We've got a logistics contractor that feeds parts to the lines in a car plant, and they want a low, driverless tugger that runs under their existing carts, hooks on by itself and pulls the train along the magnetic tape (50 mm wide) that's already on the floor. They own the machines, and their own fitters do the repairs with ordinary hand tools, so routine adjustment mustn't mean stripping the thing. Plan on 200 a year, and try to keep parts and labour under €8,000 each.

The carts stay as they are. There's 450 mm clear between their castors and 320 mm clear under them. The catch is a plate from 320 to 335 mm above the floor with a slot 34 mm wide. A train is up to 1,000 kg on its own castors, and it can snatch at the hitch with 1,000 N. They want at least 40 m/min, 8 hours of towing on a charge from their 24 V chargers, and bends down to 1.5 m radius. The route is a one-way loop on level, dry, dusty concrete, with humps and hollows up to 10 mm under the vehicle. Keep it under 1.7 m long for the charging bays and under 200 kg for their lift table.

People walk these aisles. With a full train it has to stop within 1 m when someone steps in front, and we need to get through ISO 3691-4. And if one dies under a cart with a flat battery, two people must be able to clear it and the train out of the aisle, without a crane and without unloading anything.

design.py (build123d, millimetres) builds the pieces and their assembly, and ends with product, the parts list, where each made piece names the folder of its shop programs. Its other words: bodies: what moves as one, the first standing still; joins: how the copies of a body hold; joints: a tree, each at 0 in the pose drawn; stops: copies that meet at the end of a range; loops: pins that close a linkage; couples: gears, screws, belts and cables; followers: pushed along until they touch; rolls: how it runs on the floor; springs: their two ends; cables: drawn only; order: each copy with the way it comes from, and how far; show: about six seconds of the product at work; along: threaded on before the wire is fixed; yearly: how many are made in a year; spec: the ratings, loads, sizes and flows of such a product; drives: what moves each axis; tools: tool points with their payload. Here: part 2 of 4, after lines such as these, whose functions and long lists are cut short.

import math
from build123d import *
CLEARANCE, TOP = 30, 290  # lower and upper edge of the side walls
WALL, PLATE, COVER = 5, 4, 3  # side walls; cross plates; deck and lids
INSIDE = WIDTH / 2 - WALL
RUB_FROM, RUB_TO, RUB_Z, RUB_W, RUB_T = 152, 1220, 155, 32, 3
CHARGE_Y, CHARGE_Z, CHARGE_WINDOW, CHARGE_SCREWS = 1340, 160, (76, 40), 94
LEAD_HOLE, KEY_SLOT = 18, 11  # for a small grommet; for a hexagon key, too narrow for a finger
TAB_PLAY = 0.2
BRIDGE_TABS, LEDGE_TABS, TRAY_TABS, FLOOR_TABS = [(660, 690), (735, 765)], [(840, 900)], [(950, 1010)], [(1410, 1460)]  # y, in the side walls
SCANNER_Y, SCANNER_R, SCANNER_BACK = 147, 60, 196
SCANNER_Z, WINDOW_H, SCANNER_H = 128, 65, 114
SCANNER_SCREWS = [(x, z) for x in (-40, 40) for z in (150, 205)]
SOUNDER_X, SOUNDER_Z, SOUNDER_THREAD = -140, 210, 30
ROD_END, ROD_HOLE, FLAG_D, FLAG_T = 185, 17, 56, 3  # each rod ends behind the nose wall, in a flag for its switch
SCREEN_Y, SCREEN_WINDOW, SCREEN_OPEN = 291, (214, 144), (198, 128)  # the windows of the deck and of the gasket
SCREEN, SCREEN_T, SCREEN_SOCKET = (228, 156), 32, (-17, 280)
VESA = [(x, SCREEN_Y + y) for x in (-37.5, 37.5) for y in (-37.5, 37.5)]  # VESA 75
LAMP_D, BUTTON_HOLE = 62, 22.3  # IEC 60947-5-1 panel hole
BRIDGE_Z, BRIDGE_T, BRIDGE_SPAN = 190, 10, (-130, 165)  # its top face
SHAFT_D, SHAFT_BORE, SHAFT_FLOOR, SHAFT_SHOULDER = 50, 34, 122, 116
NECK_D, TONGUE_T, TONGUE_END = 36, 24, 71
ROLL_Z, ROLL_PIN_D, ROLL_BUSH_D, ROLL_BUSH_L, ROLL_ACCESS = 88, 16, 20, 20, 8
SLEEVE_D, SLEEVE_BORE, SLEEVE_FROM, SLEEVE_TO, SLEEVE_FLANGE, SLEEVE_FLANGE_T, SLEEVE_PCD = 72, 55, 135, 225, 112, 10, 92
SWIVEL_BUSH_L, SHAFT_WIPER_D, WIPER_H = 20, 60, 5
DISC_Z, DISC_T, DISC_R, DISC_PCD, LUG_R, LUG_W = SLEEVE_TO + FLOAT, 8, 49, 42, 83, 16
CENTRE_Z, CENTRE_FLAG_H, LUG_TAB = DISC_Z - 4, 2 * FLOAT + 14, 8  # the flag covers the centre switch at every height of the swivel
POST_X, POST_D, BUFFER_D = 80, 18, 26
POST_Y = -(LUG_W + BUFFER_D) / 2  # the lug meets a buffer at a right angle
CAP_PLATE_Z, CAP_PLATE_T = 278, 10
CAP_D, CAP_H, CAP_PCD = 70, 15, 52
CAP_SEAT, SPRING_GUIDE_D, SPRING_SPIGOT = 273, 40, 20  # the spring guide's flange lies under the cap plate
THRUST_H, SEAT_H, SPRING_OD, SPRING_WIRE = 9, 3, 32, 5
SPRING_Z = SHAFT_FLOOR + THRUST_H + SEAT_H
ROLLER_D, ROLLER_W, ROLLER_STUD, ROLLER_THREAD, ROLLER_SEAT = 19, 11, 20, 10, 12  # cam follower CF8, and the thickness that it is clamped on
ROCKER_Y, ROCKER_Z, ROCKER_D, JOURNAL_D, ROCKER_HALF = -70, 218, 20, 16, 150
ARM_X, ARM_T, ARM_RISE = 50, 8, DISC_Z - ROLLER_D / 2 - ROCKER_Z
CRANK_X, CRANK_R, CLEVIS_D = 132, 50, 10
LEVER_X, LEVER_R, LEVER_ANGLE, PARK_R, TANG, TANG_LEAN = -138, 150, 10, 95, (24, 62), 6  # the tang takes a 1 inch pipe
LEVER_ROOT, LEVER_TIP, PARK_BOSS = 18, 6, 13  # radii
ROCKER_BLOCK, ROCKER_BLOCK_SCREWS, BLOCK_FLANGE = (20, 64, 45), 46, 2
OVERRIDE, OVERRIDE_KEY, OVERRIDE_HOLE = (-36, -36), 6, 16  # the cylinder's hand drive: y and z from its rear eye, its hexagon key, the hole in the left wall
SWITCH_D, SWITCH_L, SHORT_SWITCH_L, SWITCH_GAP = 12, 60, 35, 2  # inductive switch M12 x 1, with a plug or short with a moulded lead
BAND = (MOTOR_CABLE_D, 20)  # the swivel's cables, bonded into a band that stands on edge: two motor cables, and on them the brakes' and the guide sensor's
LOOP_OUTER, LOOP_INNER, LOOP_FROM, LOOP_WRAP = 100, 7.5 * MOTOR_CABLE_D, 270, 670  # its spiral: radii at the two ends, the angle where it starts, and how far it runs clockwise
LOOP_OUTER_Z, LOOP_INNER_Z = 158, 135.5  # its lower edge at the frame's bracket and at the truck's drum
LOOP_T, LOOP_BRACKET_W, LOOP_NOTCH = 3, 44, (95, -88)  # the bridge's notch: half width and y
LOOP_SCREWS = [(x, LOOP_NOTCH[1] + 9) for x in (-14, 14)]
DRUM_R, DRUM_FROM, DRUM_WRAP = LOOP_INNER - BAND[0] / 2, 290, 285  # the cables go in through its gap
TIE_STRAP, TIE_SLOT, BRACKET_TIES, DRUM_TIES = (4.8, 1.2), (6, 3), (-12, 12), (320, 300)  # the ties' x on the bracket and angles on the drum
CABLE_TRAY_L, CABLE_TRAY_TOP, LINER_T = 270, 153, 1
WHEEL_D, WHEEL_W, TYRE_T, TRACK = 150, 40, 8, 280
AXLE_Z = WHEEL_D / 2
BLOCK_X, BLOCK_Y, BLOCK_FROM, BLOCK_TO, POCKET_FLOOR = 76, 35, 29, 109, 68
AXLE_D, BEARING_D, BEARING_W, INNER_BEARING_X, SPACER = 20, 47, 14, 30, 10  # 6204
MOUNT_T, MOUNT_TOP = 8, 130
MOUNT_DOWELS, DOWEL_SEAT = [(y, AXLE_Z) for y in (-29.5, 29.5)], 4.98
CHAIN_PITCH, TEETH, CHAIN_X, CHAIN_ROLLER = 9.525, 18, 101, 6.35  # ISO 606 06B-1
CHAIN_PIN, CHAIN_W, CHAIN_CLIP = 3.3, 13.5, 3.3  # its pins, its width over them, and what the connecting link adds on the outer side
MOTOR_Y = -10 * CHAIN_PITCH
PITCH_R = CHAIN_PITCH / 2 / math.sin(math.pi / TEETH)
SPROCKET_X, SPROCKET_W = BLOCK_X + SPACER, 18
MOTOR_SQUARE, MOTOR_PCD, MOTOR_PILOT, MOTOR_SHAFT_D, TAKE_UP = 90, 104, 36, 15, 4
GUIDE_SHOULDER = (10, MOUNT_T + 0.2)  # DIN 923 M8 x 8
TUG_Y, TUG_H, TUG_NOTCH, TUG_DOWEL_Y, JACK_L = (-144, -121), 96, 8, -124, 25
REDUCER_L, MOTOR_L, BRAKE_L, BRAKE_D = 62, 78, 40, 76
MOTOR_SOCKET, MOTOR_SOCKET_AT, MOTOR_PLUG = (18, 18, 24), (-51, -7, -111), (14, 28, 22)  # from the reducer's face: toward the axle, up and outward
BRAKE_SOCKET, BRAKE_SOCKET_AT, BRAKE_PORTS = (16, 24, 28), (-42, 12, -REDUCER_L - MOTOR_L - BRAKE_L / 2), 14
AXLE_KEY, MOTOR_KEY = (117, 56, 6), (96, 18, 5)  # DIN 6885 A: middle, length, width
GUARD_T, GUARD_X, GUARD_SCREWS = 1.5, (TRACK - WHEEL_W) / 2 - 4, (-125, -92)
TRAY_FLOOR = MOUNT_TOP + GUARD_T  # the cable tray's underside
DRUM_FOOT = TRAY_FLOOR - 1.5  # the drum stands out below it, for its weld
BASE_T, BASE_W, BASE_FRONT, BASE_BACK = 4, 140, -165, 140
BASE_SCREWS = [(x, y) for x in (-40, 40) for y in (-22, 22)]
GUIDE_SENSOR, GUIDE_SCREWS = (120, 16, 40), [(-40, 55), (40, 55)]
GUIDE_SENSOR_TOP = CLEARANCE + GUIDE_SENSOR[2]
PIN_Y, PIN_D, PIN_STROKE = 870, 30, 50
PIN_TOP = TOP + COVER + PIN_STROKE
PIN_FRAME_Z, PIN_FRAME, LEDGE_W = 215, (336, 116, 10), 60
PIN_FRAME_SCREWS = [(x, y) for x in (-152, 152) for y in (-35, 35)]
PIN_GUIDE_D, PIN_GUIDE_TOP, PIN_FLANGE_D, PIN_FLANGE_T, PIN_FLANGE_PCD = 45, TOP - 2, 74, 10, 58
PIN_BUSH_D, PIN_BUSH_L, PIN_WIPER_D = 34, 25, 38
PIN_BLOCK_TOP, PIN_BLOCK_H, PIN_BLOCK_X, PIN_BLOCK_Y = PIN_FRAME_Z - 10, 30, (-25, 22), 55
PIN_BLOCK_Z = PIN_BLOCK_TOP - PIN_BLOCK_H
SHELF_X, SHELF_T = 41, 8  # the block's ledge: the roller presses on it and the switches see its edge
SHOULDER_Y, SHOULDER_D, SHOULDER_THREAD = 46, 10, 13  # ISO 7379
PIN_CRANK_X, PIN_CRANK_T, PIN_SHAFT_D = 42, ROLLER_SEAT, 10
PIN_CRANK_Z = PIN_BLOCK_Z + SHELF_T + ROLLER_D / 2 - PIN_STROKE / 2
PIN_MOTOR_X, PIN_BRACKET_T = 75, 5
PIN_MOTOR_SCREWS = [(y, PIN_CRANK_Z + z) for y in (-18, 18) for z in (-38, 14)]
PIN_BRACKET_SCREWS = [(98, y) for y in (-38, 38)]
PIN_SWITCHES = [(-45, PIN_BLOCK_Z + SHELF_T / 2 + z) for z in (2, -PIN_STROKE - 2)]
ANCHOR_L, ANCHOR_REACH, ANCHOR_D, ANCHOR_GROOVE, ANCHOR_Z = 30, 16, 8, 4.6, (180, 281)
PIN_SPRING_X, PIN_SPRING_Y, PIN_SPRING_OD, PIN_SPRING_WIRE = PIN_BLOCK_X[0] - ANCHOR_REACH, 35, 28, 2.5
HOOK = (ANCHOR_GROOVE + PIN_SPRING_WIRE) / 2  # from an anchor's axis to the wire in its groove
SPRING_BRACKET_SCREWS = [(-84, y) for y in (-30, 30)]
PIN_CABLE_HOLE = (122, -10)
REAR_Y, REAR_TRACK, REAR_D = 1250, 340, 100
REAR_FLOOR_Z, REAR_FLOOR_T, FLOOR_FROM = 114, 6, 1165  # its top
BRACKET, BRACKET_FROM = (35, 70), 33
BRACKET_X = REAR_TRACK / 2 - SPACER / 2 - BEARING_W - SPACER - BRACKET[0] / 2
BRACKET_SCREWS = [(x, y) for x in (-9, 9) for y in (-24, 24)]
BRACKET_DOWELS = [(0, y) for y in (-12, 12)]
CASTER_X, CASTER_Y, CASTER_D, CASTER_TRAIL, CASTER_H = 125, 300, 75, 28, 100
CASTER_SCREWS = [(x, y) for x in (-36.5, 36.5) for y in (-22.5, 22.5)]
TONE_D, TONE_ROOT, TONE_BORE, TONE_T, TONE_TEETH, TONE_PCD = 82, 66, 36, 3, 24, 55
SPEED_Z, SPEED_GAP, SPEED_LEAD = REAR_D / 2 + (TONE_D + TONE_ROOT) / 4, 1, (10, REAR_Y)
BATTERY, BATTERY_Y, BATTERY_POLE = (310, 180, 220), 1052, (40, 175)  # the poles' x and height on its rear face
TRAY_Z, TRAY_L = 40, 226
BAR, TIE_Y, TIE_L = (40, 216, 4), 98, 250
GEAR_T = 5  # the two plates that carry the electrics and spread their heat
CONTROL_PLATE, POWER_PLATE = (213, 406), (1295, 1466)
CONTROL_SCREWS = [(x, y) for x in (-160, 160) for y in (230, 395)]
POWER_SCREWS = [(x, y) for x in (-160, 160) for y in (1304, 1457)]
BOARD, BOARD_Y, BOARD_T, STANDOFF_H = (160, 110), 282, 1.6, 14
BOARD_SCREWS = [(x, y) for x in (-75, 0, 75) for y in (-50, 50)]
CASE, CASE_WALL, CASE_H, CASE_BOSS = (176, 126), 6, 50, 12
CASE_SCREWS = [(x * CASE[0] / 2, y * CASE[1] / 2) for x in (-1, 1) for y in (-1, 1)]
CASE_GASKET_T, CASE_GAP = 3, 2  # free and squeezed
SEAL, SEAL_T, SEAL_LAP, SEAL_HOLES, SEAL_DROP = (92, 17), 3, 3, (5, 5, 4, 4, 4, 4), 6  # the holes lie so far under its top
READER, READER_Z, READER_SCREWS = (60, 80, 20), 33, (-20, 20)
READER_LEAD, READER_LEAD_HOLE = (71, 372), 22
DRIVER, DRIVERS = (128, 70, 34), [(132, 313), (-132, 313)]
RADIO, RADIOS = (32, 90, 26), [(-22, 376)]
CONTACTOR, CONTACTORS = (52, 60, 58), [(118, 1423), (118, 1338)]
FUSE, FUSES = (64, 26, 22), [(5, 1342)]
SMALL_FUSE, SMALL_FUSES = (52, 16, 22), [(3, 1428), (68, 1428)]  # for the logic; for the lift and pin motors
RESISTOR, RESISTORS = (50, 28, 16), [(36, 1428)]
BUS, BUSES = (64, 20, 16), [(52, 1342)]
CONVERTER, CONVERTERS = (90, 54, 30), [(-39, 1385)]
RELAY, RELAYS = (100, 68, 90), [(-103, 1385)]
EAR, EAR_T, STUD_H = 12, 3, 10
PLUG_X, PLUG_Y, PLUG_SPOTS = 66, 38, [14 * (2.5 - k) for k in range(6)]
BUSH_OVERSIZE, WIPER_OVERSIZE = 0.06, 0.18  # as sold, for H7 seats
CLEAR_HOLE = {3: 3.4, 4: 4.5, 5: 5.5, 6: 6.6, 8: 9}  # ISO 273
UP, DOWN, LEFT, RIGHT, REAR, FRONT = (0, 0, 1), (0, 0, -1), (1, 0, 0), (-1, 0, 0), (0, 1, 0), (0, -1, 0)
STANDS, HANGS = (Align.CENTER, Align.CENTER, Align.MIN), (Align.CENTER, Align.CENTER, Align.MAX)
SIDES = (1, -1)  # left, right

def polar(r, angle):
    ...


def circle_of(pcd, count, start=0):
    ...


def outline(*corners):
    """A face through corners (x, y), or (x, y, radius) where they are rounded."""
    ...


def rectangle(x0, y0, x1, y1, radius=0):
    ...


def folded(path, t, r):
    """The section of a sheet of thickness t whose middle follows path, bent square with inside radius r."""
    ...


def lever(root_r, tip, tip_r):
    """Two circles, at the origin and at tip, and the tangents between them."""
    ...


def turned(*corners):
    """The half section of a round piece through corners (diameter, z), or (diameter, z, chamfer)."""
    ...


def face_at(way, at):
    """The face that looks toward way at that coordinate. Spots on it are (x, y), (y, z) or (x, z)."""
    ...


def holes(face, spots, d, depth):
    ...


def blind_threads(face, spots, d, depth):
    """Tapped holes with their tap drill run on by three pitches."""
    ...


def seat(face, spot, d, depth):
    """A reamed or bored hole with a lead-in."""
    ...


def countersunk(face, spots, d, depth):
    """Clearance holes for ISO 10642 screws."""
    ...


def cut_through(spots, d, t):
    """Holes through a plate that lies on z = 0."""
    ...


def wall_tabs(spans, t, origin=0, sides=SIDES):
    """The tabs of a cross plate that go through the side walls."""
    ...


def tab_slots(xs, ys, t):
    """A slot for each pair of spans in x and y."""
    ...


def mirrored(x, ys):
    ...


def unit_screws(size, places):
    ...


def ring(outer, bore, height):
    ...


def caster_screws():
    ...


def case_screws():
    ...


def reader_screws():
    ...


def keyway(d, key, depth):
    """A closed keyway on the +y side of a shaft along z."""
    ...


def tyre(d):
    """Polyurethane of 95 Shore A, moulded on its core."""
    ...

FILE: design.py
def make_chain_guard():
    top, outer = MOUNT_TOP + GUARD_T / 2, GUARD_X - GUARD_T / 2
    with BuildPart() as part:
        section = folded([(BLOCK_X - 2, top), (outer, top), (outer, AXLE_Z + 21)], GUARD_T, GUARD_T)
        extrude(Plane.XZ.offset(-BLOCK_Y) * section, BLOCK_Y - MOTOR_Y + 38, dir=FRONT)
        extrude(Plane.YZ.offset(GUARD_X) * rectangle(BASE_FRONT, AXLE_Z, TUG_Y[1] - 2, MOUNT_TOP - 9, 3), -GUARD_T, mode=Mode.SUBTRACT)  # for the key
        holes(face_at(UP, top + GUARD_T / 2), [(BLOCK_X + MOUNT_T / 2, y) for y in GUARD_SCREWS], CLEAR_HOLE[4], GUARD_T)
    return part.part


def guard_screws():
    return [(side * (BLOCK_X + MOUNT_T / 2), side * y) for side in SIDES for y in GUARD_SCREWS]


def make_cable_tray():
    """The swivel's cables lie on it in a spiral, clear of wheels, chains and motors. They go down inside the drum, and on under its floor."""
    floor, side = TRAY_FLOOR + GUARD_T / 2, GUARD_X - GUARD_T / 2
    with BuildPart() as part:
        section = folded([(-side, CABLE_TRAY_TOP), (-side, floor), (side, floor), (side, CABLE_TRAY_TOP)], GUARD_T, GUARD_T)
        extrude(Plane.XZ * section, CABLE_TRAY_L / 2, both=True)
        holes(face_at(UP, TRAY_FLOOR + GUARD_T), [(0, 0)], 2 * DRUM_R + TAB_PLAY, GUARD_T)
        holes(face_at(UP, TRAY_FLOOR + GUARD_T), guard_screws(), CLEAR_HOLE[4] + 0.5, GUARD_T)
    return part.part


def make_tray_liner():
    """The spiral slides on it as it winds and unwinds."""
    with BuildPart() as part:
        with BuildSketch():
            RectangleRounded(2 * (GUARD_X - 3 * GUARD_T), CABLE_TRAY_L, 4)
            Circle(DRUM_R + 0.5, mode=Mode.SUBTRACT)
        extrude(amount=LINER_T)
        cut_through(guard_screws(), CLEAR_HOLE[4], LINER_T)
    return part.part


def make_loop_drum():
    """It stands in the tray's hole, welded from below, and keeps the motor cables from bending tighter than 7.5 diameters."""
    with BuildPart() as part:
        wall = Plane.XZ * rectangle(DRUM_R - LOOP_T, DRUM_FOOT, DRUM_R, LOOP_INNER_Z + BAND[1])
        revolve(Rot(0, 0, DRUM_FROM) * wall, Axis.Z, DRUM_WRAP)
        for angle in DRUM_TIES:
            with Locations(Pos(*polar(DRUM_R, angle), LOOP_INNER_Z - TIE_STRAP[1] / 2) * Rot(0, 0, angle)):
                Box(4 * LOOP_T, *TIE_SLOT, mode=Mode.SUBTRACT)
    return part.part


def make_loop_bracket():
    """It hangs through the bridge's notch. The spiral's outer end is tied to it and its inner end to the drum, so that steering never pulls on a plug."""
    y, foot = -LOOP_OUTER - (BAND[0] + LOOP_T) / 2, BRIDGE_Z + LOOP_T / 2
    with BuildPart() as part:
        extrude(Plane.YZ * folded([(y, LOOP_OUTER_Z), (y, foot), (LOOP_SCREWS[0][1] + 8, foot)], LOOP_T, LOOP_T), LOOP_BRACKET_W / 2, both=True)
        with Locations(*[(x, y, LOOP_OUTER_Z + BAND[1] + TIE_STRAP[1] / 2) for x in BRACKET_TIES]):
            Box(TIE_SLOT[0], LOOP_T, TIE_SLOT[1], mode=Mode.SUBTRACT)
        holes(face_at(UP, BRIDGE_Z + LOOP_T), LOOP_SCREWS, CLEAR_HOLE[4], LOOP_T)
    return part.part


def make_drive_base():
    """Aluminium, so that it leaves the tape's field alone; the front is folded up for the guide sensor, 25 ahead of the motor."""
    z, y = BLOCK_FROM - BASE_T / 2, BASE_FRONT + BASE_T / 2
    with BuildPart() as part:
        extrude(Plane.YZ * folded([(y, GUIDE_SENSOR_TOP), (y, z), (BASE_BACK, z)], BASE_T, BASE_T + 1), BASE_W / 2, both=True)
        holes(face_at(UP, BLOCK_FROM), BASE_SCREWS, CLEAR_HOLE[6], BASE_T)
        holes(face_at(FRONT, BASE_FRONT), GUIDE_SCREWS, 4, BASE_T)
    return part.part


def make_roll_pin():
    """Fast in the tongue; the block rocks on its ends, in two bushes 50 apart."""
    d = ROLL_PIN_D - 0.05
    half = [(d, BLOCK_Y + 0.1), (12, BLOCK_Y + 0.1), (12, BLOCK_Y + 1.4), (d, BLOCK_Y + 1.4), (d, BLOCK_Y + 5, 1), (0, BLOCK_Y + 5)]
    with BuildPart() as part:
        revolve(turned(*[(c[0], -c[1], *c[2:]) for c in half[::-1]], *half), Axis.Z)
    return part.part


# ---------------------------------------------------------------- Swivel and lift

def make_swivel_shaft():
    """50 f7, hollow for the spring, with a tongue that hangs in the bearing block."""
    d = SHAFT_D - 0.04
    with BuildPart() as part:
        revolve(turned((0, TONGUE_END), (NECK_D, TONGUE_END, 1), (NECK_D, SHAFT_SHOULDER), (d, SHAFT_SHOULDER, 1), (d, DISC_Z, 0.5), (SHAFT_BORE, DISC_Z, 0.5),
                       (SHAFT_BORE, SHAFT_FLOOR), (0, SHAFT_FLOOR)), Axis.Z)
        with Locations(*[(0, side * (TONGUE_T + NECK_D) / 2, SHAFT_SHOULDER - 2) for side in SIDES]):
            Box(NECK_D, NECK_D, DISC_Z, align=HANGS, mode=Mode.SUBTRACT)
        seat(face_at(FRONT, -TONGUE_T / 2), (0, ROLL_Z), ROLL_PIN_D, TONGUE_T)
        holes(face_at(DOWN, TONGUE_END), [(0, 0)], 6, ROLL_Z - TONGUE_END)
        blind_threads(face_at(UP, DISC_Z), circle_of(DISC_PCD, 6), 4, 10)
    return part.part


def make_swivel_sleeve():
    """A PTFE-lined bush at each end, so that the shaft still slides while the wheels pull."""
    d, flange_top, recess = SLEEVE_D, BRIDGE_Z + SLEEVE_FLANGE_T, SLEEVE_FROM + WIPER_H
    with BuildPart() as part:
        revolve(turned((SLEEVE_BORE, recess, 0.5), (SHAFT_WIPER_D, recess), (SHAFT_WIPER_D, SLEEVE_FROM, 0.5), (d, SLEEVE_FROM, 1), (d, BRIDGE_Z),
                       (SLEEVE_FLANGE, BRIDGE_Z, 0.5), (SLEEVE_FLANGE, flange_top, 0.5), (d, flange_top), (d, SLEEVE_TO, 0.5), (SLEEVE_BORE, SLEEVE_TO, 1)), Axis.Z)
        holes(face_at(UP, flange_top), circle_of(SLEEVE_PCD, 6, 30), CLEAR_HOLE[8], SLEEVE_FLANGE_T)
    return part.part


def make_lift_disc():
    """The rocker's rollers lift it; its lug meets the buffers and carries the centre flag on a tab."""
    with BuildPart() as part:
        with BuildSketch():
            Circle(DISC_R)
            add(rectangle(-LUG_W / 2, 0, LUG_W / 2, LUG_R))
            add(rectangle(-LUG_TAB / 2, 0, LUG_TAB / 2, LUG_R + FLAG_T))
        extrude(amount=DISC_T)
        cut_through([(0, 0)], SHAFT_BORE, DISC_T)
        cut_through(circle_of(DISC_PCD, 6), CLEAR_HOLE[4], DISC_T)
    return part.part


def make_centre_flag():
    with BuildPart() as part:
        with BuildSketch(), Locations((0, CENTRE_Z)):
            RectangleRounded(LUG_W, CENTRE_FLAG_H, 2)
        extrude(amount=FLAG_T)
        tab_slots([(-LUG_TAB / 2, LUG_TAB / 2)], [(DISC_Z, DISC_Z + DISC_T)], FLAG_T)
    return part.part


def make_spring_seat():
    with BuildPart() as part:
        revolve(turned((0, -4), (16.8, -4, 0.5), (16.8, 0), (SHAFT_BORE - 1, 0, 0.3), (SHAFT_BORE - 1, SEAT_H, 0.3), (21, SEAT_H), (21, SEAT_H + 8, 1), (0, SEAT_H + 8)), Axis.Z)
    return part.part


def make_suspension_spring():
    return ring(SPRING_OD, SPRING_OD - 2 * SPRING_WIRE, CAP_SEAT - SPRING_Z)


def make_spring_guide():
    """Its flange takes the spring under the cap plate, so that only the plate's two long screws let it go; the stem guides the spring's free end."""
    spigot, top = SPRING_SPIGOT + 0.05, CAP_PLATE_Z + CAP_PLATE_T - 1
    with BuildPart() as part:
        revolve(turned((0, CAP_SEAT - 48), (21, CAP_SEAT - 48, 2), (21, CAP_SEAT), (SPRING_GUIDE_D, CAP_SEAT, 0.5), (SPRING_GUIDE_D, CAP_PLATE_Z, 0.5),
                       (spigot, CAP_PLATE_Z), (spigot, top, 1), (0, top)), Axis.Z)
    return part.part


def make_spring_cap():
    """It shows on the lid and covers the guide's spigot; it carries no load."""
    under = CAP_PLATE_Z + CAP_PLATE_T
    with BuildPart() as part:
        revolve(turned((0, under), (CAP_D, under, 0.5), (CAP_D, under + CAP_H, 3), (0, under + CAP_H)), Axis.Z)
        holes(face_at(UP, under + CAP_H), circle_of(CAP_PCD, 4, 45), CLEAR_HOLE[5], CAP_H)
        holes(face_at(UP, under + CAP_H), circle_of(CAP_PCD, 4, 45), 9.5, 5)
    return part.part


def make_cap_plate():
    with BuildPart() as part:
        half = [(POST_X + 15, POST_Y - 17, 12), (POST_X + 15, POST_Y + 12, 12), (28, 38, 15)]
        extrude(outline(*half, *[(-x, y, r) for x, y, r in half[::-1]]), CAP_PLATE_T)
        seat(face_at(DOWN, 0), (0, 0), SPRING_SPIGOT, CAP_PLATE_T)
        cut_through(circle_of(CAP_PCD, 4, 45), 5, CAP_PLATE_T)
        countersunk(face_at(UP, CAP_PLATE_T), mirrored(POST_X, [POST_Y]), 8, CAP_PLATE_T)
    return part.part


def make_post():
    with BuildPart() as part:
        revolve(turned((0, BRIDGE_Z), (POST_D, BRIDGE_Z, 0.5), (POST_D, CAP_PLATE_Z, 0.5), (0, CAP_PLATE_Z)), Axis.Z)
        blind_threads(face_at(DOWN, BRIDGE_Z), [(0, 0)], 8, 18)
        blind_threads(face_at(UP, CAP_PLATE_Z), [(0, 0)], 8, 43)  # with the drive hanging, the long screws let the spring down fully
    return part.part


def make_steering_buffer():
    return ring(BUFFER_D, POST_D - 0.2, CAP_PLATE_Z - BRIDGE_Z - 1)


def make_rocker_shaft():
    d, end = JOURNAL_D - 0.1, ROCKER_HALF + BLOCK_FLANGE + ROCKER_BLOCK[0]
    half = [(ROCKER_D, ROCKER_HALF - 0.2, 0.3), (d, ROCKER_HALF - 0.2), (d, end, 1), (0, end)]
    with BuildPart() as part:
        revolve(turned(*[(c[0], -c[1], *c[2:]) for c in half[::-1]], *half), Axis.Z)
    return part.part


def make_rocker_arm():
    with BuildPart() as part:
        extrude(lever(20, (-ROCKER_Y, ARM_RISE), 8), ROLLER_SEAT)
        cut_through([(0, 0)], ROCKER_D + 0.4, ROLLER_SEAT)
        cut_through([(-ROCKER_Y, ARM_RISE)], 8, ROLLER_SEAT)
    return part.part


def make_rocker_crank():
    with BuildPart() as part:
        extrude(lever(18, (0, CRANK_R), 10), ARM_T)
        cut_through([(0, 0)], ROCKER_D + 0.4, ARM_T)
        cut_through([(0, CRANK_R)], CLEVIS_D, ARM_T)
    return part.part


def make_hand_lever():
    """The lift switches see its tip. To change a failed cylinder its pin is pulled, 140 N on a 600 pipe over the tang raise the drive, and that pin parks it."""
    with BuildPart() as part:
        extrude(lever(LEVER_ROOT, polar(LEVER_R, LEVER_ANGLE), LEVER_TIP), ARM_T)
        with Locations(polar(PARK_R, LEVER_ANGLE)):
            Cylinder(PARK_BOSS, ARM_T, align=STANDS)
        extrude(Rot(0, 0, -TANG_LEAN) * rectangle(-TANG[0] / 2, 0, TANG[0] / 2, TANG[1], 4), ARM_T)
        cut_through([(0, 0)], ROCKER_D + 0.4, ARM_T)
        cut_through([polar(PARK_R, LEVER_ANGLE)], CLEVIS_D + 0.5, ARM_T)
    return part.part


def make_rocker_block():
    thick, long, high = ROCKER_BLOCK
    with BuildPart() as part:
        Box(thick, long, high, align=STANDS)
        seat(face_at(RIGHT, -thick / 2), (0, ROCKER_Z - BRIDGE_Z), ROLL_BUSH_D, thick)
        cut_through([(0, side * ROCKER_BLOCK_SCREWS / 2) for side in SIDES], CLEAR_HOLE[8], high)
    return part.part


def make_clevis_pin():
    d = CLEVIS_D - 0.06
    with BuildPart() as part:
        revolve(turned((0, -14), (15, -14, 0.5), (15, -11), (d, -11), (d, 11.2), (8, 11.2), (8, 12.3), (d, 12.3), (d, 15, 1), (0, 15)), Axis.Z)
    return part.part


# ---------------------------------------------------------------- Tow pin

def make_tow_pin():
    """Hardened and ground to 30 f7, for its bushes and a catch slot of 34."""
    with BuildPart() as part:
        revolve(turned((0, PIN_BLOCK_Z), (PIN_D - 0.03, PIN_BLOCK_Z, 1), (PIN_D - 0.03, PIN_TOP, 3), (0, PIN_TOP)), Axis.Z)
    return part.part


def make_pin_guide():
    """Two plain bushes take the train's moment, at under 3 MPa. Its foot goes through the frame and is the block's upper stop."""
    d, flange, recess = PIN_GUIDE_D - 0.04, PIN_FRAME_Z + PIN_FRAME[2], PIN_GUIDE_TOP - WIPER_H
    with BuildPart() as part:
        revolve(turned((PIN_BUSH_D, PIN_BLOCK_TOP, 0.5), (d, PIN_BLOCK_TOP, 1), (d, flange), (PIN_FLANGE_D, flange, 0.5), (PIN_FLANGE_D, flange + PIN_FLANGE_T, 0.5),
                       (PIN_GUIDE_D, flange + PIN_FLANGE_T), (PIN_GUIDE_D, PIN_GUIDE_TOP, 0.5), (PIN_WIPER_D, PIN_GUIDE_TOP, 0.5), (PIN_WIPER_D, recess), (PIN_BUSH_D, recess, 0.5)), Axis.Z)
        holes(face_at(UP, flange + PIN_FLANGE_T), circle_of(PIN_FLANGE_PCD, 4, 45), CLEAR_HOLE[6], PIN_FLANGE_T)
    return part.part


def make_pin_frame():
    t = PIN_FRAME[2]
    with BuildPart() as part:
        with BuildSketch():
            RectangleRounded(*PIN_FRAME[:2], 8)
        extrude(amount=t)
        seat(face_at(UP, t), (0, 0), PIN_GUIDE_D, t)
        cut_through(circle_of(PIN_FLANGE_PCD, 4, 45) + SPRING_BRACKET_SCREWS + PIN_BRACKET_SCREWS, 6, t)
        cut_through([(0, side * SHOULDER_Y) for side in SIDES], SHOULDER_D + 0.6, t)
        cut_through([(PIN_SPRING_X, side * PIN_SPRING_Y) for side in SIDES], PIN_SPRING_OD + 3, t)
        cut_through(PIN_FRAME_SCREWS, CLEAR_HOLE[8], t)
        cut_through([PIN_CABLE_HOLE], LEAD_HOLE, t)
    return part.part


def make_pin_block():
    back, front = PIN_BLOCK_X
    with BuildPart() as part:
        extrude(Plane.XY.offset(PIN_BLOCK_Z) * rectangle(back, -PIN_BLOCK_Y, SHELF_X, PIN_BLOCK_Y, 2), PIN_BLOCK_H)
        extrude(Plane.XY.offset(PIN_BLOCK_Z + SHELF_T) * rectangle(front, -PIN_BLOCK_Y, SHELF_X, PIN_BLOCK_Y), PIN_BLOCK_H, mode=Mode.SUBTRACT)
        seat(face_at(UP, PIN_BLOCK_TOP), (0, 0), PIN_D, PIN_BLOCK_H)
        blind_threads(face_at(UP, PIN_BLOCK_TOP), [(0, side * SHOULDER_Y) for side in SIDES], 8, 15)
        holes(face_at(RIGHT, back), [(0, PIN_BLOCK_Z + PIN_BLOCK_H / 2)], 8, -back - 5)
        blind_threads(face_at(RIGHT, back), [(side * PIN_SPRING_Y, ANCHOR_Z[0]) for side in SIDES], 5, 9)
    return part.part


def make_pin_crank():
    with BuildPart() as part:
        extrude(lever(15, (0, PIN_STROKE / 2), 10), PIN_CRANK_T)
        cut_through([(0, 0)], PIN_SHAFT_D, PIN_CRANK_T)
        cut_through([(0, PIN_STROKE / 2)], 8, PIN_CRANK_T)
        holes(face_at(FRONT, -15), [(0, PIN_CRANK_T / 2)], 5, 13)
    return part.part


def make_pin_motor_bracket():
    x, z = PIN_MOTOR_X - PIN_BRACKET_T / 2, PIN_FRAME_Z - PIN_BRACKET_T / 2
    with BuildPart() as part:
        extrude(Plane.XZ * folded([(x, 115), (x, z), (110, z)], PIN_BRACKET_T, PIN_BRACKET_T), PIN_FRAME[1] / 2, both=True)
        side = face_at(LEFT, PIN_MOTOR_X)
        holes(side, [(0, PIN_CRANK_Z)], 18.2, PIN_BRACKET_T)
        holes(side, PIN_MOTOR_SCREWS, CLEAR_HOLE[4] + 0.5, PIN_BRACKET_T)
        holes(side, PIN_SWITCHES, SWITCH_D, PIN_BRACKET_T)
        holes(face_at(UP, PIN_FRAME_Z), PIN_BRACKET_SCREWS, CLEAR_HOLE[6], PIN_BRACKET_T)
    return part.part


def make_spring_bracket():
    x, z = PIN_SPRING_X - ANCHOR_REACH - PIN_BRACKET_T / 2, PIN_FRAME_Z + PIN_FRAME[2] + PIN_BRACKET_T / 2
    with BuildPart() as part:
        extrude(Plane.XZ * folded([(SPRING_BRACKET_SCREWS[0][0] - 12, z), (x, z), (x, TOP - 2)], PIN_BRACKET_T, PIN_BRACKET_T), PIN_SPRING_Y + 10, both=True)
        holes(face_at(UP, z + PIN_BRACKET_T / 2), SPRING_BRACKET_SCREWS, CLEAR_HOLE[6], PIN_BRACKET_T)
        holes(face_at(LEFT, x + PIN_BRACKET_T / 2), [(side * PIN_SPRING_Y, ANCHOR_Z[1]) for side in SIDES], 5, PIN_BRACKET_T)
    return part.part


def make_pin_spring():
    length = ANCHOR_Z[1] - ANCHOR_Z[0] + 2 * HOOK
    with BuildPart() as part:
        add(ring(PIN_SPRING_OD, PIN_SPRING_OD - 2 * PIN_SPRING_WIRE, length))
        holes(face_at(REAR, PIN_SPRING_OD), [(0, HOOK), (0, length - HOOK)], ANCHOR_D + 0.1, 2 * PIN_SPRING_OD)
    return part.part


# ---------------------------------------------------------------- Rear wheels, battery tray and plates

def make_rear_bracket():
    top = REAR_FLOOR_Z - REAR_FLOOR_T
    with BuildPart() as part:
        with Locations((0, 0, BRACKET_FROM)):
            Box(*BRACKET, top - BRACKET_FROM, align=STANDS)
        seat(face_at(LEFT, BRACKET[0] / 2), (0, REAR_D / 2), AXLE_D, BRACKET[0])
        holes(face_at(LEFT, BRACKET[0] / 2), [(0, SPEED_Z)], SWITCH_D, BRACKET[0])
        blind_threads(face_at(UP, top), BRACKET_SCREWS, 8, 17)
        holes(face_at(UP, top), BRACKET_DOWELS, DOWEL_SEAT, 13)
    return part.part


def make_stub_axle():
    """z = 0 is the wheel's middle."""
    head, d = SPACER / 2 + BEARING_W, AXLE_D - 0.02
    end = BRACKET_X - BRACKET[0] / 2 + 1 - REAR_TRACK / 2
    with BuildPart() as part:
        revolve(turned((0, end), (d, end, 1), (d, head), (27, head), (27, head + 3, 0.5), (0, head + 3)), Axis.Z)
        blind_threads(face_at(DOWN, end), [(0, 0)], 8, 15)
    return part.part


def make_rear_wheel():
    """The outer rings turn with it, so their seats are 47 N7."""
    rim, half, bore = REAR_D - 2 * TYRE_T, WHEEL_W / 2, BEARING_D - 0.02
    with BuildPart() as part:
        revolve(turned((bore, -half, 0.5), (rim, -half), (rim, half), (bore, half, 0.5), (bore, SPACER / 2), (42, SPACER / 2), (42, -SPACER / 2), (bore, -SPACER / 2)), Axis.Z)
        blind_threads(face_at(DOWN, -half), circle_of(TONE_PCD, 3, 30), 3, 7)
    return part.part

def make_tone_ring():
    """On each rear wheel, which neither drives nor brakes and so doesn't slip. A sensor counts its teeth for the safety relay."""
    with BuildPart() as part:
        with BuildSketch():
            Circle(TONE_D / 2)
            Circle(TONE_BORE / 2, mode=Mode.SUBTRACT)
            with PolarLocations(TONE_ROOT / 2, TONE_TEETH, 180 / TONE_TEETH):
                Rectangle(TONE_D - TONE_ROOT, 5, align=(Align.MIN, Align.CENTER), mode=Mode.SUBTRACT)
        extrude(amount=-TONE_T)
        countersunk(face_at(DOWN, -TONE_T), circle_of(TONE_PCD, 3, 30), 3, TONE_T)
    return part.part


def make_rear_tyre():
    return tyre(REAR_D)


def make_battery_tray():
    with BuildPart() as part:
        extrude(rectangle(-INSIDE, -TRAY_L / 2, INSIDE, TRAY_L / 2), PLATE)
        wall_tabs(TRAY_TABS, PLATE, BATTERY_Y)
        with BuildSketch(), Locations(*mirrored(80, [0])):
            RectangleRounded(120, BATTERY[1] - 40, 20)
        extrude(amount=PLATE, mode=Mode.SUBTRACT)
        cut_through([(0, side * TIE_Y) for side in SIDES], CLEAR_HOLE[6], PLATE)
    return part.part


def make_battery_frame():
    """Welded on the tray; its window takes the battery's case, and the bar clamps that down."""
    with BuildPart() as part:
        with BuildSketch():
            RectangleRounded(BATTERY[0] + 20, TRAY_L - 6, 4)
            RectangleRounded(BATTERY[0] + 1, BATTERY[1] + 1, 4, mode=Mode.SUBTRACT)
            with Locations(*[(0, side * TIE_Y) for side in SIDES]):
                Circle(CLEAR_HOLE[6] / 2, mode=Mode.SUBTRACT)
        extrude(amount=COVER)
    return part.part


def make_battery_bar():
    with BuildPart() as part:
        with BuildSketch():
            RectangleRounded(*BAR[:2], 10)
        extrude(amount=BAR[2])
        cut_through([(0, side * TIE_Y) for side in SIDES], CLEAR_HOLE[6], BAR[2])
    return part.part


def control_unit_screws():
    return unit_screws(DRIVER, DRIVERS) + unit_screws(RADIO, RADIOS)


def make_control_plate():
    with BuildPart() as part:
        extrude(rectangle(-172, CONTROL_PLATE[0], 172, CONTROL_PLATE[1], 6), GEAR_T)
        cut_through(CONTROL_SCREWS, CLEAR_HOLE[5], GEAR_T)
        cut_through(caster_screws() + reader_screws(), 10, GEAR_T)  # room for the screws' tips
        cut_through(control_unit_screws() + case_screws(), 4, GEAR_T)
        cut_through([(x, BOARD_Y + y) for x, y in BOARD_SCREWS], 4.2, GEAR_T)
        cut_through([READER_LEAD], READER_LEAD_HOLE, GEAR_T)
    return part.part


def power_unit_screws():
    units = ((CONTACTOR, CONTACTORS), (FUSE, FUSES), (SMALL_FUSE, SMALL_FUSES), (RESISTOR, RESISTORS), (BUS, BUSES), (CONVERTER, CONVERTERS), (RELAY, RELAYS))
    return [spot for size, places in units for spot in unit_screws(size, places)]


def make_power_plate():
    with BuildPart() as part:
        extrude(rectangle(-170, POWER_PLATE[0], 170, POWER_PLATE[1], 6), GEAR_T)
        cut_through(POWER_SCREWS, CLEAR_HOLE[5], GEAR_T)
        cut_through(power_unit_screws(), 4, GEAR_T)
    return part.part


def make_reader_post():
    with BuildPart() as part:
        revolve(turned((CLEAR_HOLE[5], 0), (16, 0, 0.5), (16, CASTER_H - READER_Z - READER[2], 0.5), (CLEAR_HOLE[5], CASTER_H - READER_Z - READER[2])), Axis.Z)
    return part.part


def make_controller_board():
    with BuildPart() as part:
        with BuildSketch():
            RectangleRounded(*BOARD, 3)
        extrude(amount=BOARD_T)
        cut_through(BOARD_SCREWS, 3.2, BOARD_T)
    return part.part


def seal_places():
    """The middle of each cable seal's top edge, in the case's rear, left and right wall."""
    x, y = [(size - CASE_WALL) / 2 for size in CASE]
    return [Pos(0, y, CASE_H), *[Pos(side * x, 0, CASE_H) * Rot(0, 0, 90) for side in SIDES]]


def case_rim():
    with BuildSketch() as sketch:
        Rectangle(*CASE)
        RectangleRounded(CASE[0] - 2 * CASE_WALL, CASE[1] - 2 * CASE_WALL, 4, mode=Mode.SUBTRACT)
    return sketch.sketch


def make_board_case():
    """Four walls round the controller, bedded in sealant on the control plate. The lid stops on the bosses; the cable seals slide into grooves."""
    with BuildPart() as part:
        extrude(case_rim(), CASE_H)
        with Locations(*CASE_SCREWS):
            Cylinder(CASE_BOSS / 2, CASE_H + CASE_GAP, align=STANDS)
        cut_through(CASE_SCREWS, CLEAR_HOLE[4] + 0.3, CASE_H + CASE_GAP)
        with Locations(*seal_places()):
            Box(SEAL[0], SEAL_T, SEAL[1], align=HANGS, mode=Mode.SUBTRACT)
            Box(SEAL[0] - 2 * SEAL_LAP, CASE_WALL, SEAL[1] - SEAL_LAP, align=HANGS, mode=Mode.SUBTRACT)
    return part.part


def make_cable_seal():
    with BuildPart() as part:
        extrude(rectangle(-SEAL[0] / 2, -SEAL[1], SEAL[0] / 2, 0), SEAL_T)
        for x, d in zip(PLUG_SPOTS, SEAL_HOLES):  # each cable goes in through a knife slit from the top edge, which isn't drawn
            cut_through([(x, -SEAL_DROP)], d, SEAL_T)
    return part.part


def make_case_gasket():
    with BuildPart() as part:
        extrude(case_rim(), CASE_GASKET_T)
        cut_through(CASE_SCREWS, CASE_BOSS + 0.4, CASE_GASKET_T)
    return part.part


def make_case_lid():
    with BuildPart() as part:
        with BuildSketch():
            RectangleRounded(CASE[0] + CASE_BOSS, CASE[1] + CASE_BOSS, CASE_BOSS / 2)
        extrude(amount=COVER)
        cut_through(CASE_SCREWS, CLEAR_HOLE[4], COVER)
    return part.part


# ---------------------------------------------------------------- Standard parts

def screw(d, length, head, socket_z):
    """head: corners (diameter, z) from the shank outward and up; a hexagon socket is sunk from socket_z."""
    with BuildPart() as part:
        revolve(turned((0, -length), (d, -length, min(0.6, 0.12 * d)), *head, (0, socket_z)), Axis.Z)
        with BuildSketch(Plane.XY.offset(socket_z)):
            RegularPolygon(0.3 * d, 6, major_radius=False)
        extrude(amount=-0.35 * d, mode=Mode.SUBTRACT)
    return part.part


def make_cap_screw(d, length):
    head = {3: 5.5, 4: 7, 5: 8.5, 6: 10, 8: 13}[d]
    return screw(d, length, [(d, 0), (head, 0), (head, d, 0.1 * d)], d)


def make_button_screw(d, length):
    head, high = {3: 5.7, 4: 7.6, 5: 9.5, 6: 10.5, 8: 14}[d], 0.55 * d
    return screw(d, length, [(d, 0), (head, 0), (head, 0.15 * high), (0.9 * head, 0.4 * high), (0.8 * d, high)], high)


def make_sunk_screw(d, length):
    return screw(d, length, [(d, -0.62 * d), (2.24 * d, 0)], 0)


def make_set_screw(d, length):
    return screw(d, length, [(d, 0)], 0)


def make_nut(d, flats, high):
    with BuildPart() as part:
        with BuildSketch():
            RegularPolygon(flats / 2, 6, major_radius=False)
            Circle(d / 2, mode=Mode.SUBTRACT)
        extrude(amount=high)
    return part.part


def make_e_clip(groove, outer, t):
    with BuildPart() as part:
        with BuildSketch():
            Circle(outer / 2)
            Circle(groove / 2, mode=Mode.SUBTRACT)
            Rectangle(outer, 0.85 * groove, align=(Align.MIN, Align.CENTER), mode=Mode.SUBTRACT)
        extrude(amount=t)
    return part.part


def make_dowel(d, length):
    with BuildPart() as part:
        revolve(turned((0, 0), (d, 0, 0.5), (d, length, 0.5), (0, length)), Axis.Z)
    return part.part


def make_tie_rod():
    with BuildPart() as part:
        revolve(turned((0, -TIE_L), (6, -TIE_L, 0.6), (6, 0), (0, 0)), Axis.Z)
    return part.part


def make_key(d, key, depth):
    with BuildPart() as part:
        extrude(keyway(d, key, depth), key[2], dir=REAR)
    return part.part


def make_inner_ring():
    return ring(28.6, AXLE_D, BEARING_W)


def make_outer_ring():
    return ring(BEARING_D, 28.7, BEARING_W)


def make_bush(bore, seat_d, length):
    return ring(seat_d + BUSH_OVERSIZE, bore, length)


def make_wiper(bore, seat_d):
    return ring(seat_d + WIPER_OVERSIZE, bore, WIPER_H)


def make_flanged_bush():
    outer = ROLL_BUSH_D + BUSH_OVERSIZE
    with BuildPart() as part:
        revolve(turned((JOURNAL_D, -BLOCK_FLANGE), (26, -BLOCK_FLANGE), (26, 0), (outer, 0), (outer, ROCKER_BLOCK[0], 0.5), (JOURNAL_D, ROCKER_BLOCK[0])), Axis.Z)
    return part.part


def make_cam_follower():
    """The stud points to -z from its shoulder."""
    with BuildPart() as part:
        revolve(turned((0, -ROLLER_STUD), (8, -ROLLER_STUD, 0.6), (8, 0), (13, 0), (13, 0.5), (ROLLER_D, 0.5, 0.4), (ROLLER_D, ROLLER_W + 0.5, 0.4), (0, ROLLER_W + 0.5)), Axis.Z)
    return part.part


def make_shoulder_screw():
    """z = 0 is the end of its shoulder."""
    shoulder = PIN_FRAME_TOP - PIN_BLOCK_TOP + PIN_STROKE
    return screw(8, SHOULDER_THREAD, [(8, 0), (SHOULDER_D, 0), (SHOULDER_D, shoulder), (16, shoulder), (16, shoulder + 7, 0.7)], shoulder + 7)


def make_guide_screw():
    """z = 0 is the end of its shoulder."""
    d, shoulder = GUIDE_SHOULDER
    with BuildPart() as part:
        revolve(turned((0, -11), (8, -11, 0.6), (8, 0), (d, 0), (d, shoulder), (16, shoulder), (16, shoulder + 3.8, 0.6), (0, shoulder + 3.8)), Axis.Z)
        with Locations((0, 0, shoulder + 3.8)):
            Box(16, 2, 1.9, align=HANGS, mode=Mode.SUBTRACT)
    return part.part


def make_cable_tie():
    """Round the band of cables, whose lower edge is the origin, and the plate on its -x side."""
    (wide, t), x0, x1 = TIE_STRAP, -BAND[0] / 2 - LOOP_T - 0.1, BAND[0] / 2
    with BuildPart() as part:
        extrude(Plane.XZ * rectangle(x0 - t, -t, x1 + t, BAND[1] + t, t), wide / 2, both=True)
        extrude(Plane.XZ * rectangle(x0, 0, x1, BAND[1]), wide / 2, both=True, mode=Mode.SUBTRACT)
        with Locations((0, 0, BAND[1])):
            Box(6, wide + 2, 4, align=STANDS)  # its head
    return part.part


def make_spring_anchor():
    near, far = [ANCHOR_REACH - side * (PIN_SPRING_WIRE + 0.2) / 2 for side in SIDES]  # the groove's flanks
    with BuildPart() as part:
        revolve(turned((0, -5), (5, -5, 0.5), (5, 0), (ANCHOR_D, 0), (ANCHOR_D, near), (ANCHOR_GROOVE, near), (ANCHOR_GROOVE, far),
                       (ANCHOR_D, far), (ANCHOR_D, ANCHOR_L, 0.5), (0, ANCHOR_L)), Axis.Z)
    return part.part


def make_grommet(bore, hole, t):
    lip = hole + 3
    with BuildPart() as part:
        revolve(turned((bore, -2), (lip, -2, 0.8), (lip, 0), (hole, 0), (hole, t), (lip, t), (lip, t + 2, 0.8), (bore, t + 2)), Axis.Z)
    return part.part


def make_sprocket(bore, key):
    """z = 0 is the end of its hub."""
    width = 5.2
    with BuildPart() as part:
        with BuildSketch(Plane.XY.offset(CHAIN_X - SPROCKET_X - width / 2)):
            Circle(PITCH_R + 2.2)
            with PolarLocations(PITCH_R + 3, TEETH):
                SlotCenterToCenter(6, CHAIN_ROLLER + 0.3, mode=Mode.SUBTRACT)
        extrude(amount=width)
        Cylinder(19, SPROCKET_W, align=STANDS)
        cut_through([(0, 0)], bore, SPROCKET_W)
        extrude(rectangle(-key / 2, 0, key / 2, bore / 2 + key / 2 - 0.2), SPROCKET_W, mode=Mode.SUBTRACT)
        if bore == MOTOR_SHAFT_D:
            holes(face_at(REAR, 19), [(0, 5.5)], 6, 15)  # for a set screw on the key
    return part.part


def make_chain():
    """38 links round two sprockets, the one at the origin and the other along -x."""
    wrap = [polar(PITCH_R, -80 + 360 * k / TEETH) for k in range(TEETH // 2)]
    runs = [(MOTOR_Y * (k + 0.5) / 10, side * PITCH_R) for side in SIDES for k in range(10)]
    with BuildPart() as part:
        for z in (-4.5, 3):
            with BuildSketch(Plane.XY.offset(z)), Locations((MOTOR_Y / 2, 0)):
                SlotCenterToCenter(-MOTOR_Y, 2 * PITCH_R + 8.2)
                SlotCenterToCenter(-MOTOR_Y, 2 * PITCH_R - 8.2, mode=Mode.SUBTRACT)
            extrude(amount=1.5)
        with Locations(*wrap, *[(MOTOR_Y - x, y) for x, y in wrap], *runs):
            Cylinder(CHAIN_ROLLER / 2, 6)
            Cylinder(CHAIN_PIN / 2, CHAIN_W)
        with BuildSketch(Plane.XY.offset(4.5)), Locations((MOTOR_Y / 2, PITCH_R)):
            SlotCenterToCenter(CHAIN_PITCH, 7)  # the connecting link with its clip
        extrude(amount=CHAIN_W / 2 + CHAIN_CLIP - 4.5)
    return part.part


# ---------------------------------------------------------------- Bought units

def make_reducer():
    """z = 0 is its face; the motor and the brake follow toward -z."""
    with BuildPart() as part:
        with BuildSketch():
            RectangleRounded(MOTOR_SQUARE, MOTOR_SQUARE, 8)
        extrude(amount=-REDUCER_L)
        Cylinder(MOTOR_PILOT / 2, 5, align=STANDS)
        holes(face_at(UP, 5), [(0, 0)], MOTOR_SHAFT_D + 0.06, 40)
        holes(face_at(UP, 0), circle_of(MOTOR_PCD, 4, 45), 8, 16)
    return part.part


def make_drive_motor():
    with BuildPart() as part:
        with BuildSketch(Plane.XY.offset(-REDUCER_L)):
            RectangleRounded(MOTOR_SQUARE - 2, MOTOR_SQUARE - 2, 18)
        extrude(amount=-MOTOR_L)
        with Locations(MOTOR_SOCKET_AT):
            Box(*MOTOR_SOCKET, align=(Align.CENTER, Align.MAX, Align.CENTER))  # socket for phases and Hall sensors; it looks up, beyond the cable tray's edge
    return part.part


def make_motor_plug():
    wide, high, long = MOTOR_PLUG
    with BuildPart() as part:
        with Locations(face_at(REAR, MOTOR_SOCKET_AT[1])((MOTOR_SOCKET_AT[0] - 1, MOTOR_SOCKET_AT[2]))):
            Cylinder(wide / 2 - 1, high, align=STANDS)
        with Locations(Vector(MOTOR_SOCKET_AT) + Vector(-1, 0, 0)):
            Box(wide, high - 8, long, align=(Align.CENTER, Align.MIN, Align.CENTER))
    return part.part


def make_brake():
    with BuildPart() as part:
        end = -REDUCER_L - MOTOR_L
        revolve(turned((0, end - BRAKE_L), (BRAKE_D, end - BRAKE_L, 3), (BRAKE_D, end), (0, end)), Axis.Z)
        with Locations(BRAKE_SOCKET_AT):
            Box(*BRAKE_SOCKET, align=(Align.CENTER, Align.MAX, Align.CENTER))  # two sockets for the coil, in parallel
    return part.part


def make_motor_shaft():
    middle, length, width = MOTOR_KEY
    with BuildPart() as part:
        revolve(turned((0, -35), (MOTOR_SHAFT_D, -35), (MOTOR_SHAFT_D, 31, 0.8), (0, 31)), Axis.Z)
        extrude(keyway(MOTOR_SHAFT_D, (middle - BLOCK_X, length, width), 3), width, dir=REAR, mode=Mode.SUBTRACT)
    return part.part


def make_pin_motor():
    """A worm gearmotor; z = 0 is its face, and the can points to -y."""
    with BuildPart() as part:
        extrude(rectangle(-25, -48, 25, 22, 6), -40)
        Cylinder(9, 3, align=STANDS)
        with Locations(face_at(FRONT, -48)((0, -20))):
            Cylinder(19, 68, align=STANDS)
        holes(face_at(UP, 3), [(0, 0)], PIN_SHAFT_D + 0.04, 28)
        holes(face_at(UP, 0), [(y, z - PIN_CRANK_Z) for y, z in PIN_MOTOR_SCREWS], 4, 9)
    return part.part


def make_pin_motor_shaft():
    end = PIN_MOTOR_X - PIN_CRANK_X
    with BuildPart() as part:
        revolve(turned((0, -25), (PIN_SHAFT_D - 0.02, -25), (PIN_SHAFT_D - 0.02, end, 0.5), (0, end)), Axis.Z)
        with Locations((0, -PIN_SHAFT_D + 1, end)):
            Box(PIN_SHAFT_D, PIN_SHAFT_D, 20, align=HANGS, mode=Mode.SUBTRACT)  # the flat for the set screw
    return part.part


def fork(y):
    """The slot and the eye of one of the cylinder's ends."""
    with Locations((0, y, 0)):
        Box(ARM_T + 0.6, 30, 40, mode=Mode.SUBTRACT)
    holes(face_at(LEFT, 20), [(y, 0)], CLEVIS_D, 40)


def make_cylinder():
    """The rear eye is the origin; the tube points to -y and the motor lies under it."""
    with BuildPart() as part:
        with Locations((0, -5, 0)):
            Box(22, 30, 22)
        extrude(Plane.XZ.offset(20) * rectangle(-19, -56, 19, 17, 14), 32)
        with Locations(face_at(FRONT, -52)((0, 0))):
            Cylinder(15, 105, align=STANDS)
        with Locations(face_at(FRONT, -52)((0, -36))):
            Cylinder(18, 75, align=STANDS)
        holes(face_at(FRONT, -157), [(0, 0)], 20.1, 100)
        with BuildSketch(Plane.YZ.offset(19)), Locations(OVERRIDE):
            RegularPolygon(OVERRIDE_KEY / 2, 6, major_radius=False)  # the hand drive
        extrude(amount=-8, mode=Mode.SUBTRACT)
        fork(0)
    return part.part


def make_cylinder_rod():
    with BuildPart() as part:
        with Locations((0, 8, 0)):
            Box(22, 36, 22)
        with Locations(face_at(REAR, 26)((0, 0))):
            Cylinder(10, 100, align=STANDS)
        fork(0)
    return part.part


def make_proximity_switch(length):
    """Its face is z = 0, its plug or lead at the far end."""
    with BuildPart() as part:
        revolve(turned((0, 0), (SWITCH_D, 0, 0.6), (SWITCH_D, length, 0.6), (0, length)), Axis.Z)
    return part.part


def make_caster_plate():
    with BuildPart() as part:
        with BuildSketch(Plane.XY.offset(CASTER_H)):
            RectangleRounded(95, 70, 8)
        extrude(amount=-4)
        revolve(turned((0, 79), (24, 79), (24, 82), (16, 82), (16, 88), (58, 88), (58, CASTER_H - 4), (0, CASTER_H - 4)), Axis.Z)
        holes(face_at(UP, CASTER_H), CASTER_SCREWS, CLEAR_HOLE[8], 4)
    return part.part


def make_caster_fork():
    axle = (CASTER_TRAIL, CASTER_D / 2)
    with BuildPart() as part:
        extrude(Plane.YZ * outline((-24, 87.9), (-24, 78), (axle[0] - 10, axle[1] - 10, 8), (axle[0] + 12, axle[1] - 10, 8), (30, 87.9)), 21, both=True)
        with Locations((0, 0, 82.1)):
            Box(35, 100, 100, align=HANGS, mode=Mode.SUBTRACT)
        cut_through([(0, 0)], 16.1, CASTER_H)
        with Locations(face_at(LEFT, 0)(axle)):
            Cylinder(6, 46)
    return part.part


def make_caster_wheel():
    with BuildPart() as part:
        revolve(turned((12.1, -17.3), (24, -17.3), (24, -16), (CASTER_D, -16, 3), (CASTER_D, 16, 3), (24, 16), (24, 17.3), (12.1, 17.3)), Axis.Z)
    return part.part


def scanner_display():
    with BuildSketch(Plane.XZ.offset(SCANNER_R - SCANNER_Y - 9)) as sketch, Locations((0, SCANNER_Z + WINDOW_H + 30)):
        Ellipse(29, 15)
    return sketch.sketch


def make_scanner():
    with BuildPart() as part:
        with BuildSketch(Plane.XY.offset(SCANNER_Z + WINDOW_H)), Locations((0, SCANNER_Y)):
            Circle(SCANNER_R)
            Rectangle(2 * SCANNER_R, SCANNER_R, align=(Align.CENTER, Align.MIN), mode=Mode.SUBTRACT)
            Rectangle(2 * SCANNER_R, SCANNER_BACK - SCANNER_Y, align=(Align.CENTER, Align.MIN))
        extrude(amount=SCANNER_H - WINDOW_H)
        fillet(part.faces().sort_by(Axis.Z)[-1].edges(), 5)
        extrude(Plane.XY.offset(SCANNER_Z) * rectangle(-SCANNER_R, SCANNER_Y + 24, SCANNER_R, SCANNER_BACK), WINDOW_H)
        fillet(part.faces().sort_by(Axis.Z)[0].edges().sort_by(Axis.Y)[-1], 5)
        extrude(scanner_display(), 12, mode=Mode.SUBTRACT)
        holes(face_at(REAR, SCANNER_BACK), SCANNER_SCREWS, 5, 10)
    return part.part


def make_scanner_window():
    with BuildPart() as part:
        with Locations((0, SCANNER_Y, SCANNER_Z)):
            Cone(SCANNER_R - 8, SCANNER_R - 4, WINDOW_H, align=STANDS)
        split(bisect_by=Plane.XZ.offset(-SCANNER_Y - 24), keep=Keep.TOP)
    return part.part


def make_scanner_display():
    with BuildPart() as part:
        extrude(scanner_display(), 12)
        with Locations((0, SCANNER_Y, 0)):
            Cylinder(SCANNER_R, TOP, align=STANDS, mode=Mode.INTERSECT)
    return part.part


def make_screen():
    with BuildPart() as part:
        with BuildSketch(), Locations((0, SCREEN_Y)):
            RectangleRounded(*SCREEN, 4)
        extrude(amount=SCREEN_T)
        with Locations((0, SCREEN_Y, SCREEN_T)):
            Box(SCREEN_WINDOW[0] - 30, SCREEN_WINDOW[1] - 26, 1, align=HANGS, mode=Mode.SUBTRACT)
        holes(face_at(DOWN, 0), VESA, 4, 8)
    return part.part


def make_screen_glass():
    with BuildPart() as part, Locations((0, SCREEN_Y, SCREEN_T)):
        Box(SCREEN_WINDOW[0] - 30, SCREEN_WINDOW[1] - 26, 1, align=HANGS)
    return part.part


def panel_device(head, thread, depth):
    """head: corners above the panel's face, z = 0. The threaded barrel goes through the panel."""
    with BuildPart() as part:
        revolve(turned((0, -depth), (thread - 2, -depth, 1), (thread - 2, -14), (thread, -14), (thread, 0), *head), Axis.Z)
    return part.part


def make_stop_button():
    return panel_device([(30, 0), (30, 6), (18, 8), (18, 14), (42, 14), (42, 23), (34, 28), (0, 30)], 22, 34)


def make_start_button():
    return panel_device([(32, 0), (32, 6, 2), (24, 6), (24, 9, 1), (0, 9)], 22, 36)


def make_key_switch():
    with BuildPart() as part:
        add(panel_device([(32, 0), (32, 6, 2), (20, 6), (20, 7), (0, 7)], 22, 36))
        with Locations((0, 0, 7)):
            Box(2, 10, 4, align=HANGS, mode=Mode.SUBTRACT)
    return part.part


def make_status_lamp():
    with BuildPart() as part:
        add(panel_device([(LAMP_D, 0), (LAMP_D, 2), (0, 2)], 22, 30))
        with BuildSketch(Plane.XZ):
            with BuildLine():
                Polyline((0, 10), (0, 2), (LAMP_D / 2, 2))
                RadiusArc((LAMP_D / 2, 2), (0, 10), -65)
            make_face()
        revolve(axis=Axis.Z)
    return part.part


def make_sounder():
    with BuildPart() as part:
        add(panel_device([(43, 0), (43, 6, 2), (0, 6)], SOUNDER_THREAD, 30))
        holes(face_at(UP, 6), [(0, 0)] + circle_of(18, 6), 3, 3)
    return part.part


def make_isolator():
    with BuildPart() as part:
        add(panel_device([(48, 0), (48, 8, 2), (0, 8)], 22, 44))
        with Locations((0, 0, 8)):
            Box(12, 44, 15, align=STANDS)
    return part.part


def make_charge_socket():
    """Its flap lies on the wall at z = 0."""
    with BuildPart() as part:
        with BuildSketch():
            RectangleRounded(CHARGE_SCREWS + 16, CHARGE_WINDOW[1] + 16, 6)
        extrude(amount=RUB_T)
        with BuildSketch():
            RectangleRounded(CHARGE_WINDOW[0] - 1, CHARGE_WINDOW[1] - 1, 4)
        extrude(amount=-25)
        with BuildSketch(Plane.XY.offset(RUB_T)):
            RectangleRounded(*CHARGE_WINDOW, 4)
            RectangleRounded(CHARGE_WINDOW[0] - 3, CHARGE_WINDOW[1] - 3, 2.5, mode=Mode.SUBTRACT)
        extrude(amount=-1.5, mode=Mode.SUBTRACT)
        countersunk(face_at(UP, RUB_T), mirrored(CHARGE_SCREWS / 2, [0]), 4, RUB_T)
    return part.part


def make_guide_sensor():
    long, thick, _ = GUIDE_SENSOR
    with BuildPart() as part:
        extrude(Plane.XZ.offset(-BASE_FRONT) * rectangle(-long / 2, CLEARANCE, long / 2, GUIDE_SENSOR_TOP, 3), thick)
        holes(face_at(REAR, BASE_FRONT), GUIDE_SCREWS, CLEAR_HOLE[4], thick)
    return part.part


def make_tag_reader():
    with BuildPart() as part:
        with BuildSketch():
            RectangleRounded(*READER[:2], 6)
        extrude(amount=READER[2])
        cut_through([(0, y) for y in READER_SCREWS], CLEAR_HOLE[5], READER[2])
    return part.part


def make_battery():
    long, wide, high = BATTERY
    with BuildPart() as part:
        with BuildSketch():
            RectangleRounded(long, wide, 6)
        extrude(amount=high)
        for side in SIDES:  # handles
            extrude(Plane.YZ.offset(side * 100) * rectangle(-60, high - 10, 60, high + 24, 8), 10, both=True)
            extrude(Plane.YZ.offset(side * 100) * rectangle(-52, high, 52, high + 18), 10, both=True, mode=Mode.SUBTRACT)
        with Locations(*map(face_at(REAR, wide / 2), mirrored(BATTERY_POLE[0], BATTERY_POLE[1:]))):
            Cylinder(8, 6, align=STANDS)
    return part.part


def make_pole_boot():
    with BuildPart() as part:
        revolve(turned((15.8, 0), (21, 0), (21, 10, 2), (7, 10), (7, 8), (15.8, 8)), Axis.Z)
    return part.part


def screw_down_unit(size, terminals=(), terminal_d=10):
    """A case with a lug at each end; terminals: (x, y) of the studs or sockets on its top."""
    long, wide, high = size
    with BuildPart() as part:
        with BuildSketch():
            RectangleRounded(wide, long, 2)
        extrude(amount=high)
        with BuildSketch():
            RectangleRounded(min(wide, 30) - 1, long + 2 * EAR, 3)
        extrude(amount=EAR_T)
        cut_through(unit_screws(size, [(0, 0)]), CLEAR_HOLE[4], EAR_T)
        if terminals:
            with Locations(*[(x, y, high) for x, y in terminals]):
                Cylinder(terminal_d / 2, STUD_H, align=STANDS)
    return part.part


DRIVER_TERMINALS = {"plus": (0, 54), "minus": (0, 36), "motor": (0, 14), "bus": (9, -20), "bus on": (-9, -20), "sto": (-9, -50), "sto on": (9, -50)}
CONTACTOR_TERMINALS = {"in": (0, 14), "out": (0, -14), "coil": (21, 8), "mirror": (21, -8)}
RADIO_SOCKET = (36, 0)
TWO_STUDS = {"in": (0, -20), "out": (0, 20)}
BUS_TERMINALS = {"in": (0, -22), "middle": (0, 0), "out": (0, 22)}
CONVERTER_TERMINALS = {"plus": (14, 34), "minus": (14, 10), "out": (0, -34), "relay": (-14, 22)}
RELAY_TERMINALS = {name: (16 * (column - 1.5), 25 * (row - 1.5)) for row, names in enumerate((
    ("scanner", "sto", "right speed", "left speed"),
    ("link", "stops", "brakes", "feed"),
    ("pilot", "second mirror", "second coil", "return"),
    ("first mirror", "first coil", "supply", "feed in"))) for column, name in enumerate(names)}
JUNCTION_TERMINALS = {name: (16 * (column - 0.5), 14 * (row - 1)) for row, names in enumerate((
    ("left bumper", "left stop"), ("start", "relay"), ("right bumper", "right stop"))) for column, name in enumerate(names)}


def make_driver():
    return screw_down_unit(DRIVER, DRIVER_TERMINALS.values(), 13)


def make_radio():
    with BuildPart() as part:
        add(screw_down_unit(RADIO, [RADIO_SOCKET]))
        with Locations((-30, 0, RADIO[2])):
            Cylinder(5, 55, align=STANDS)  # antenna
    return part.part
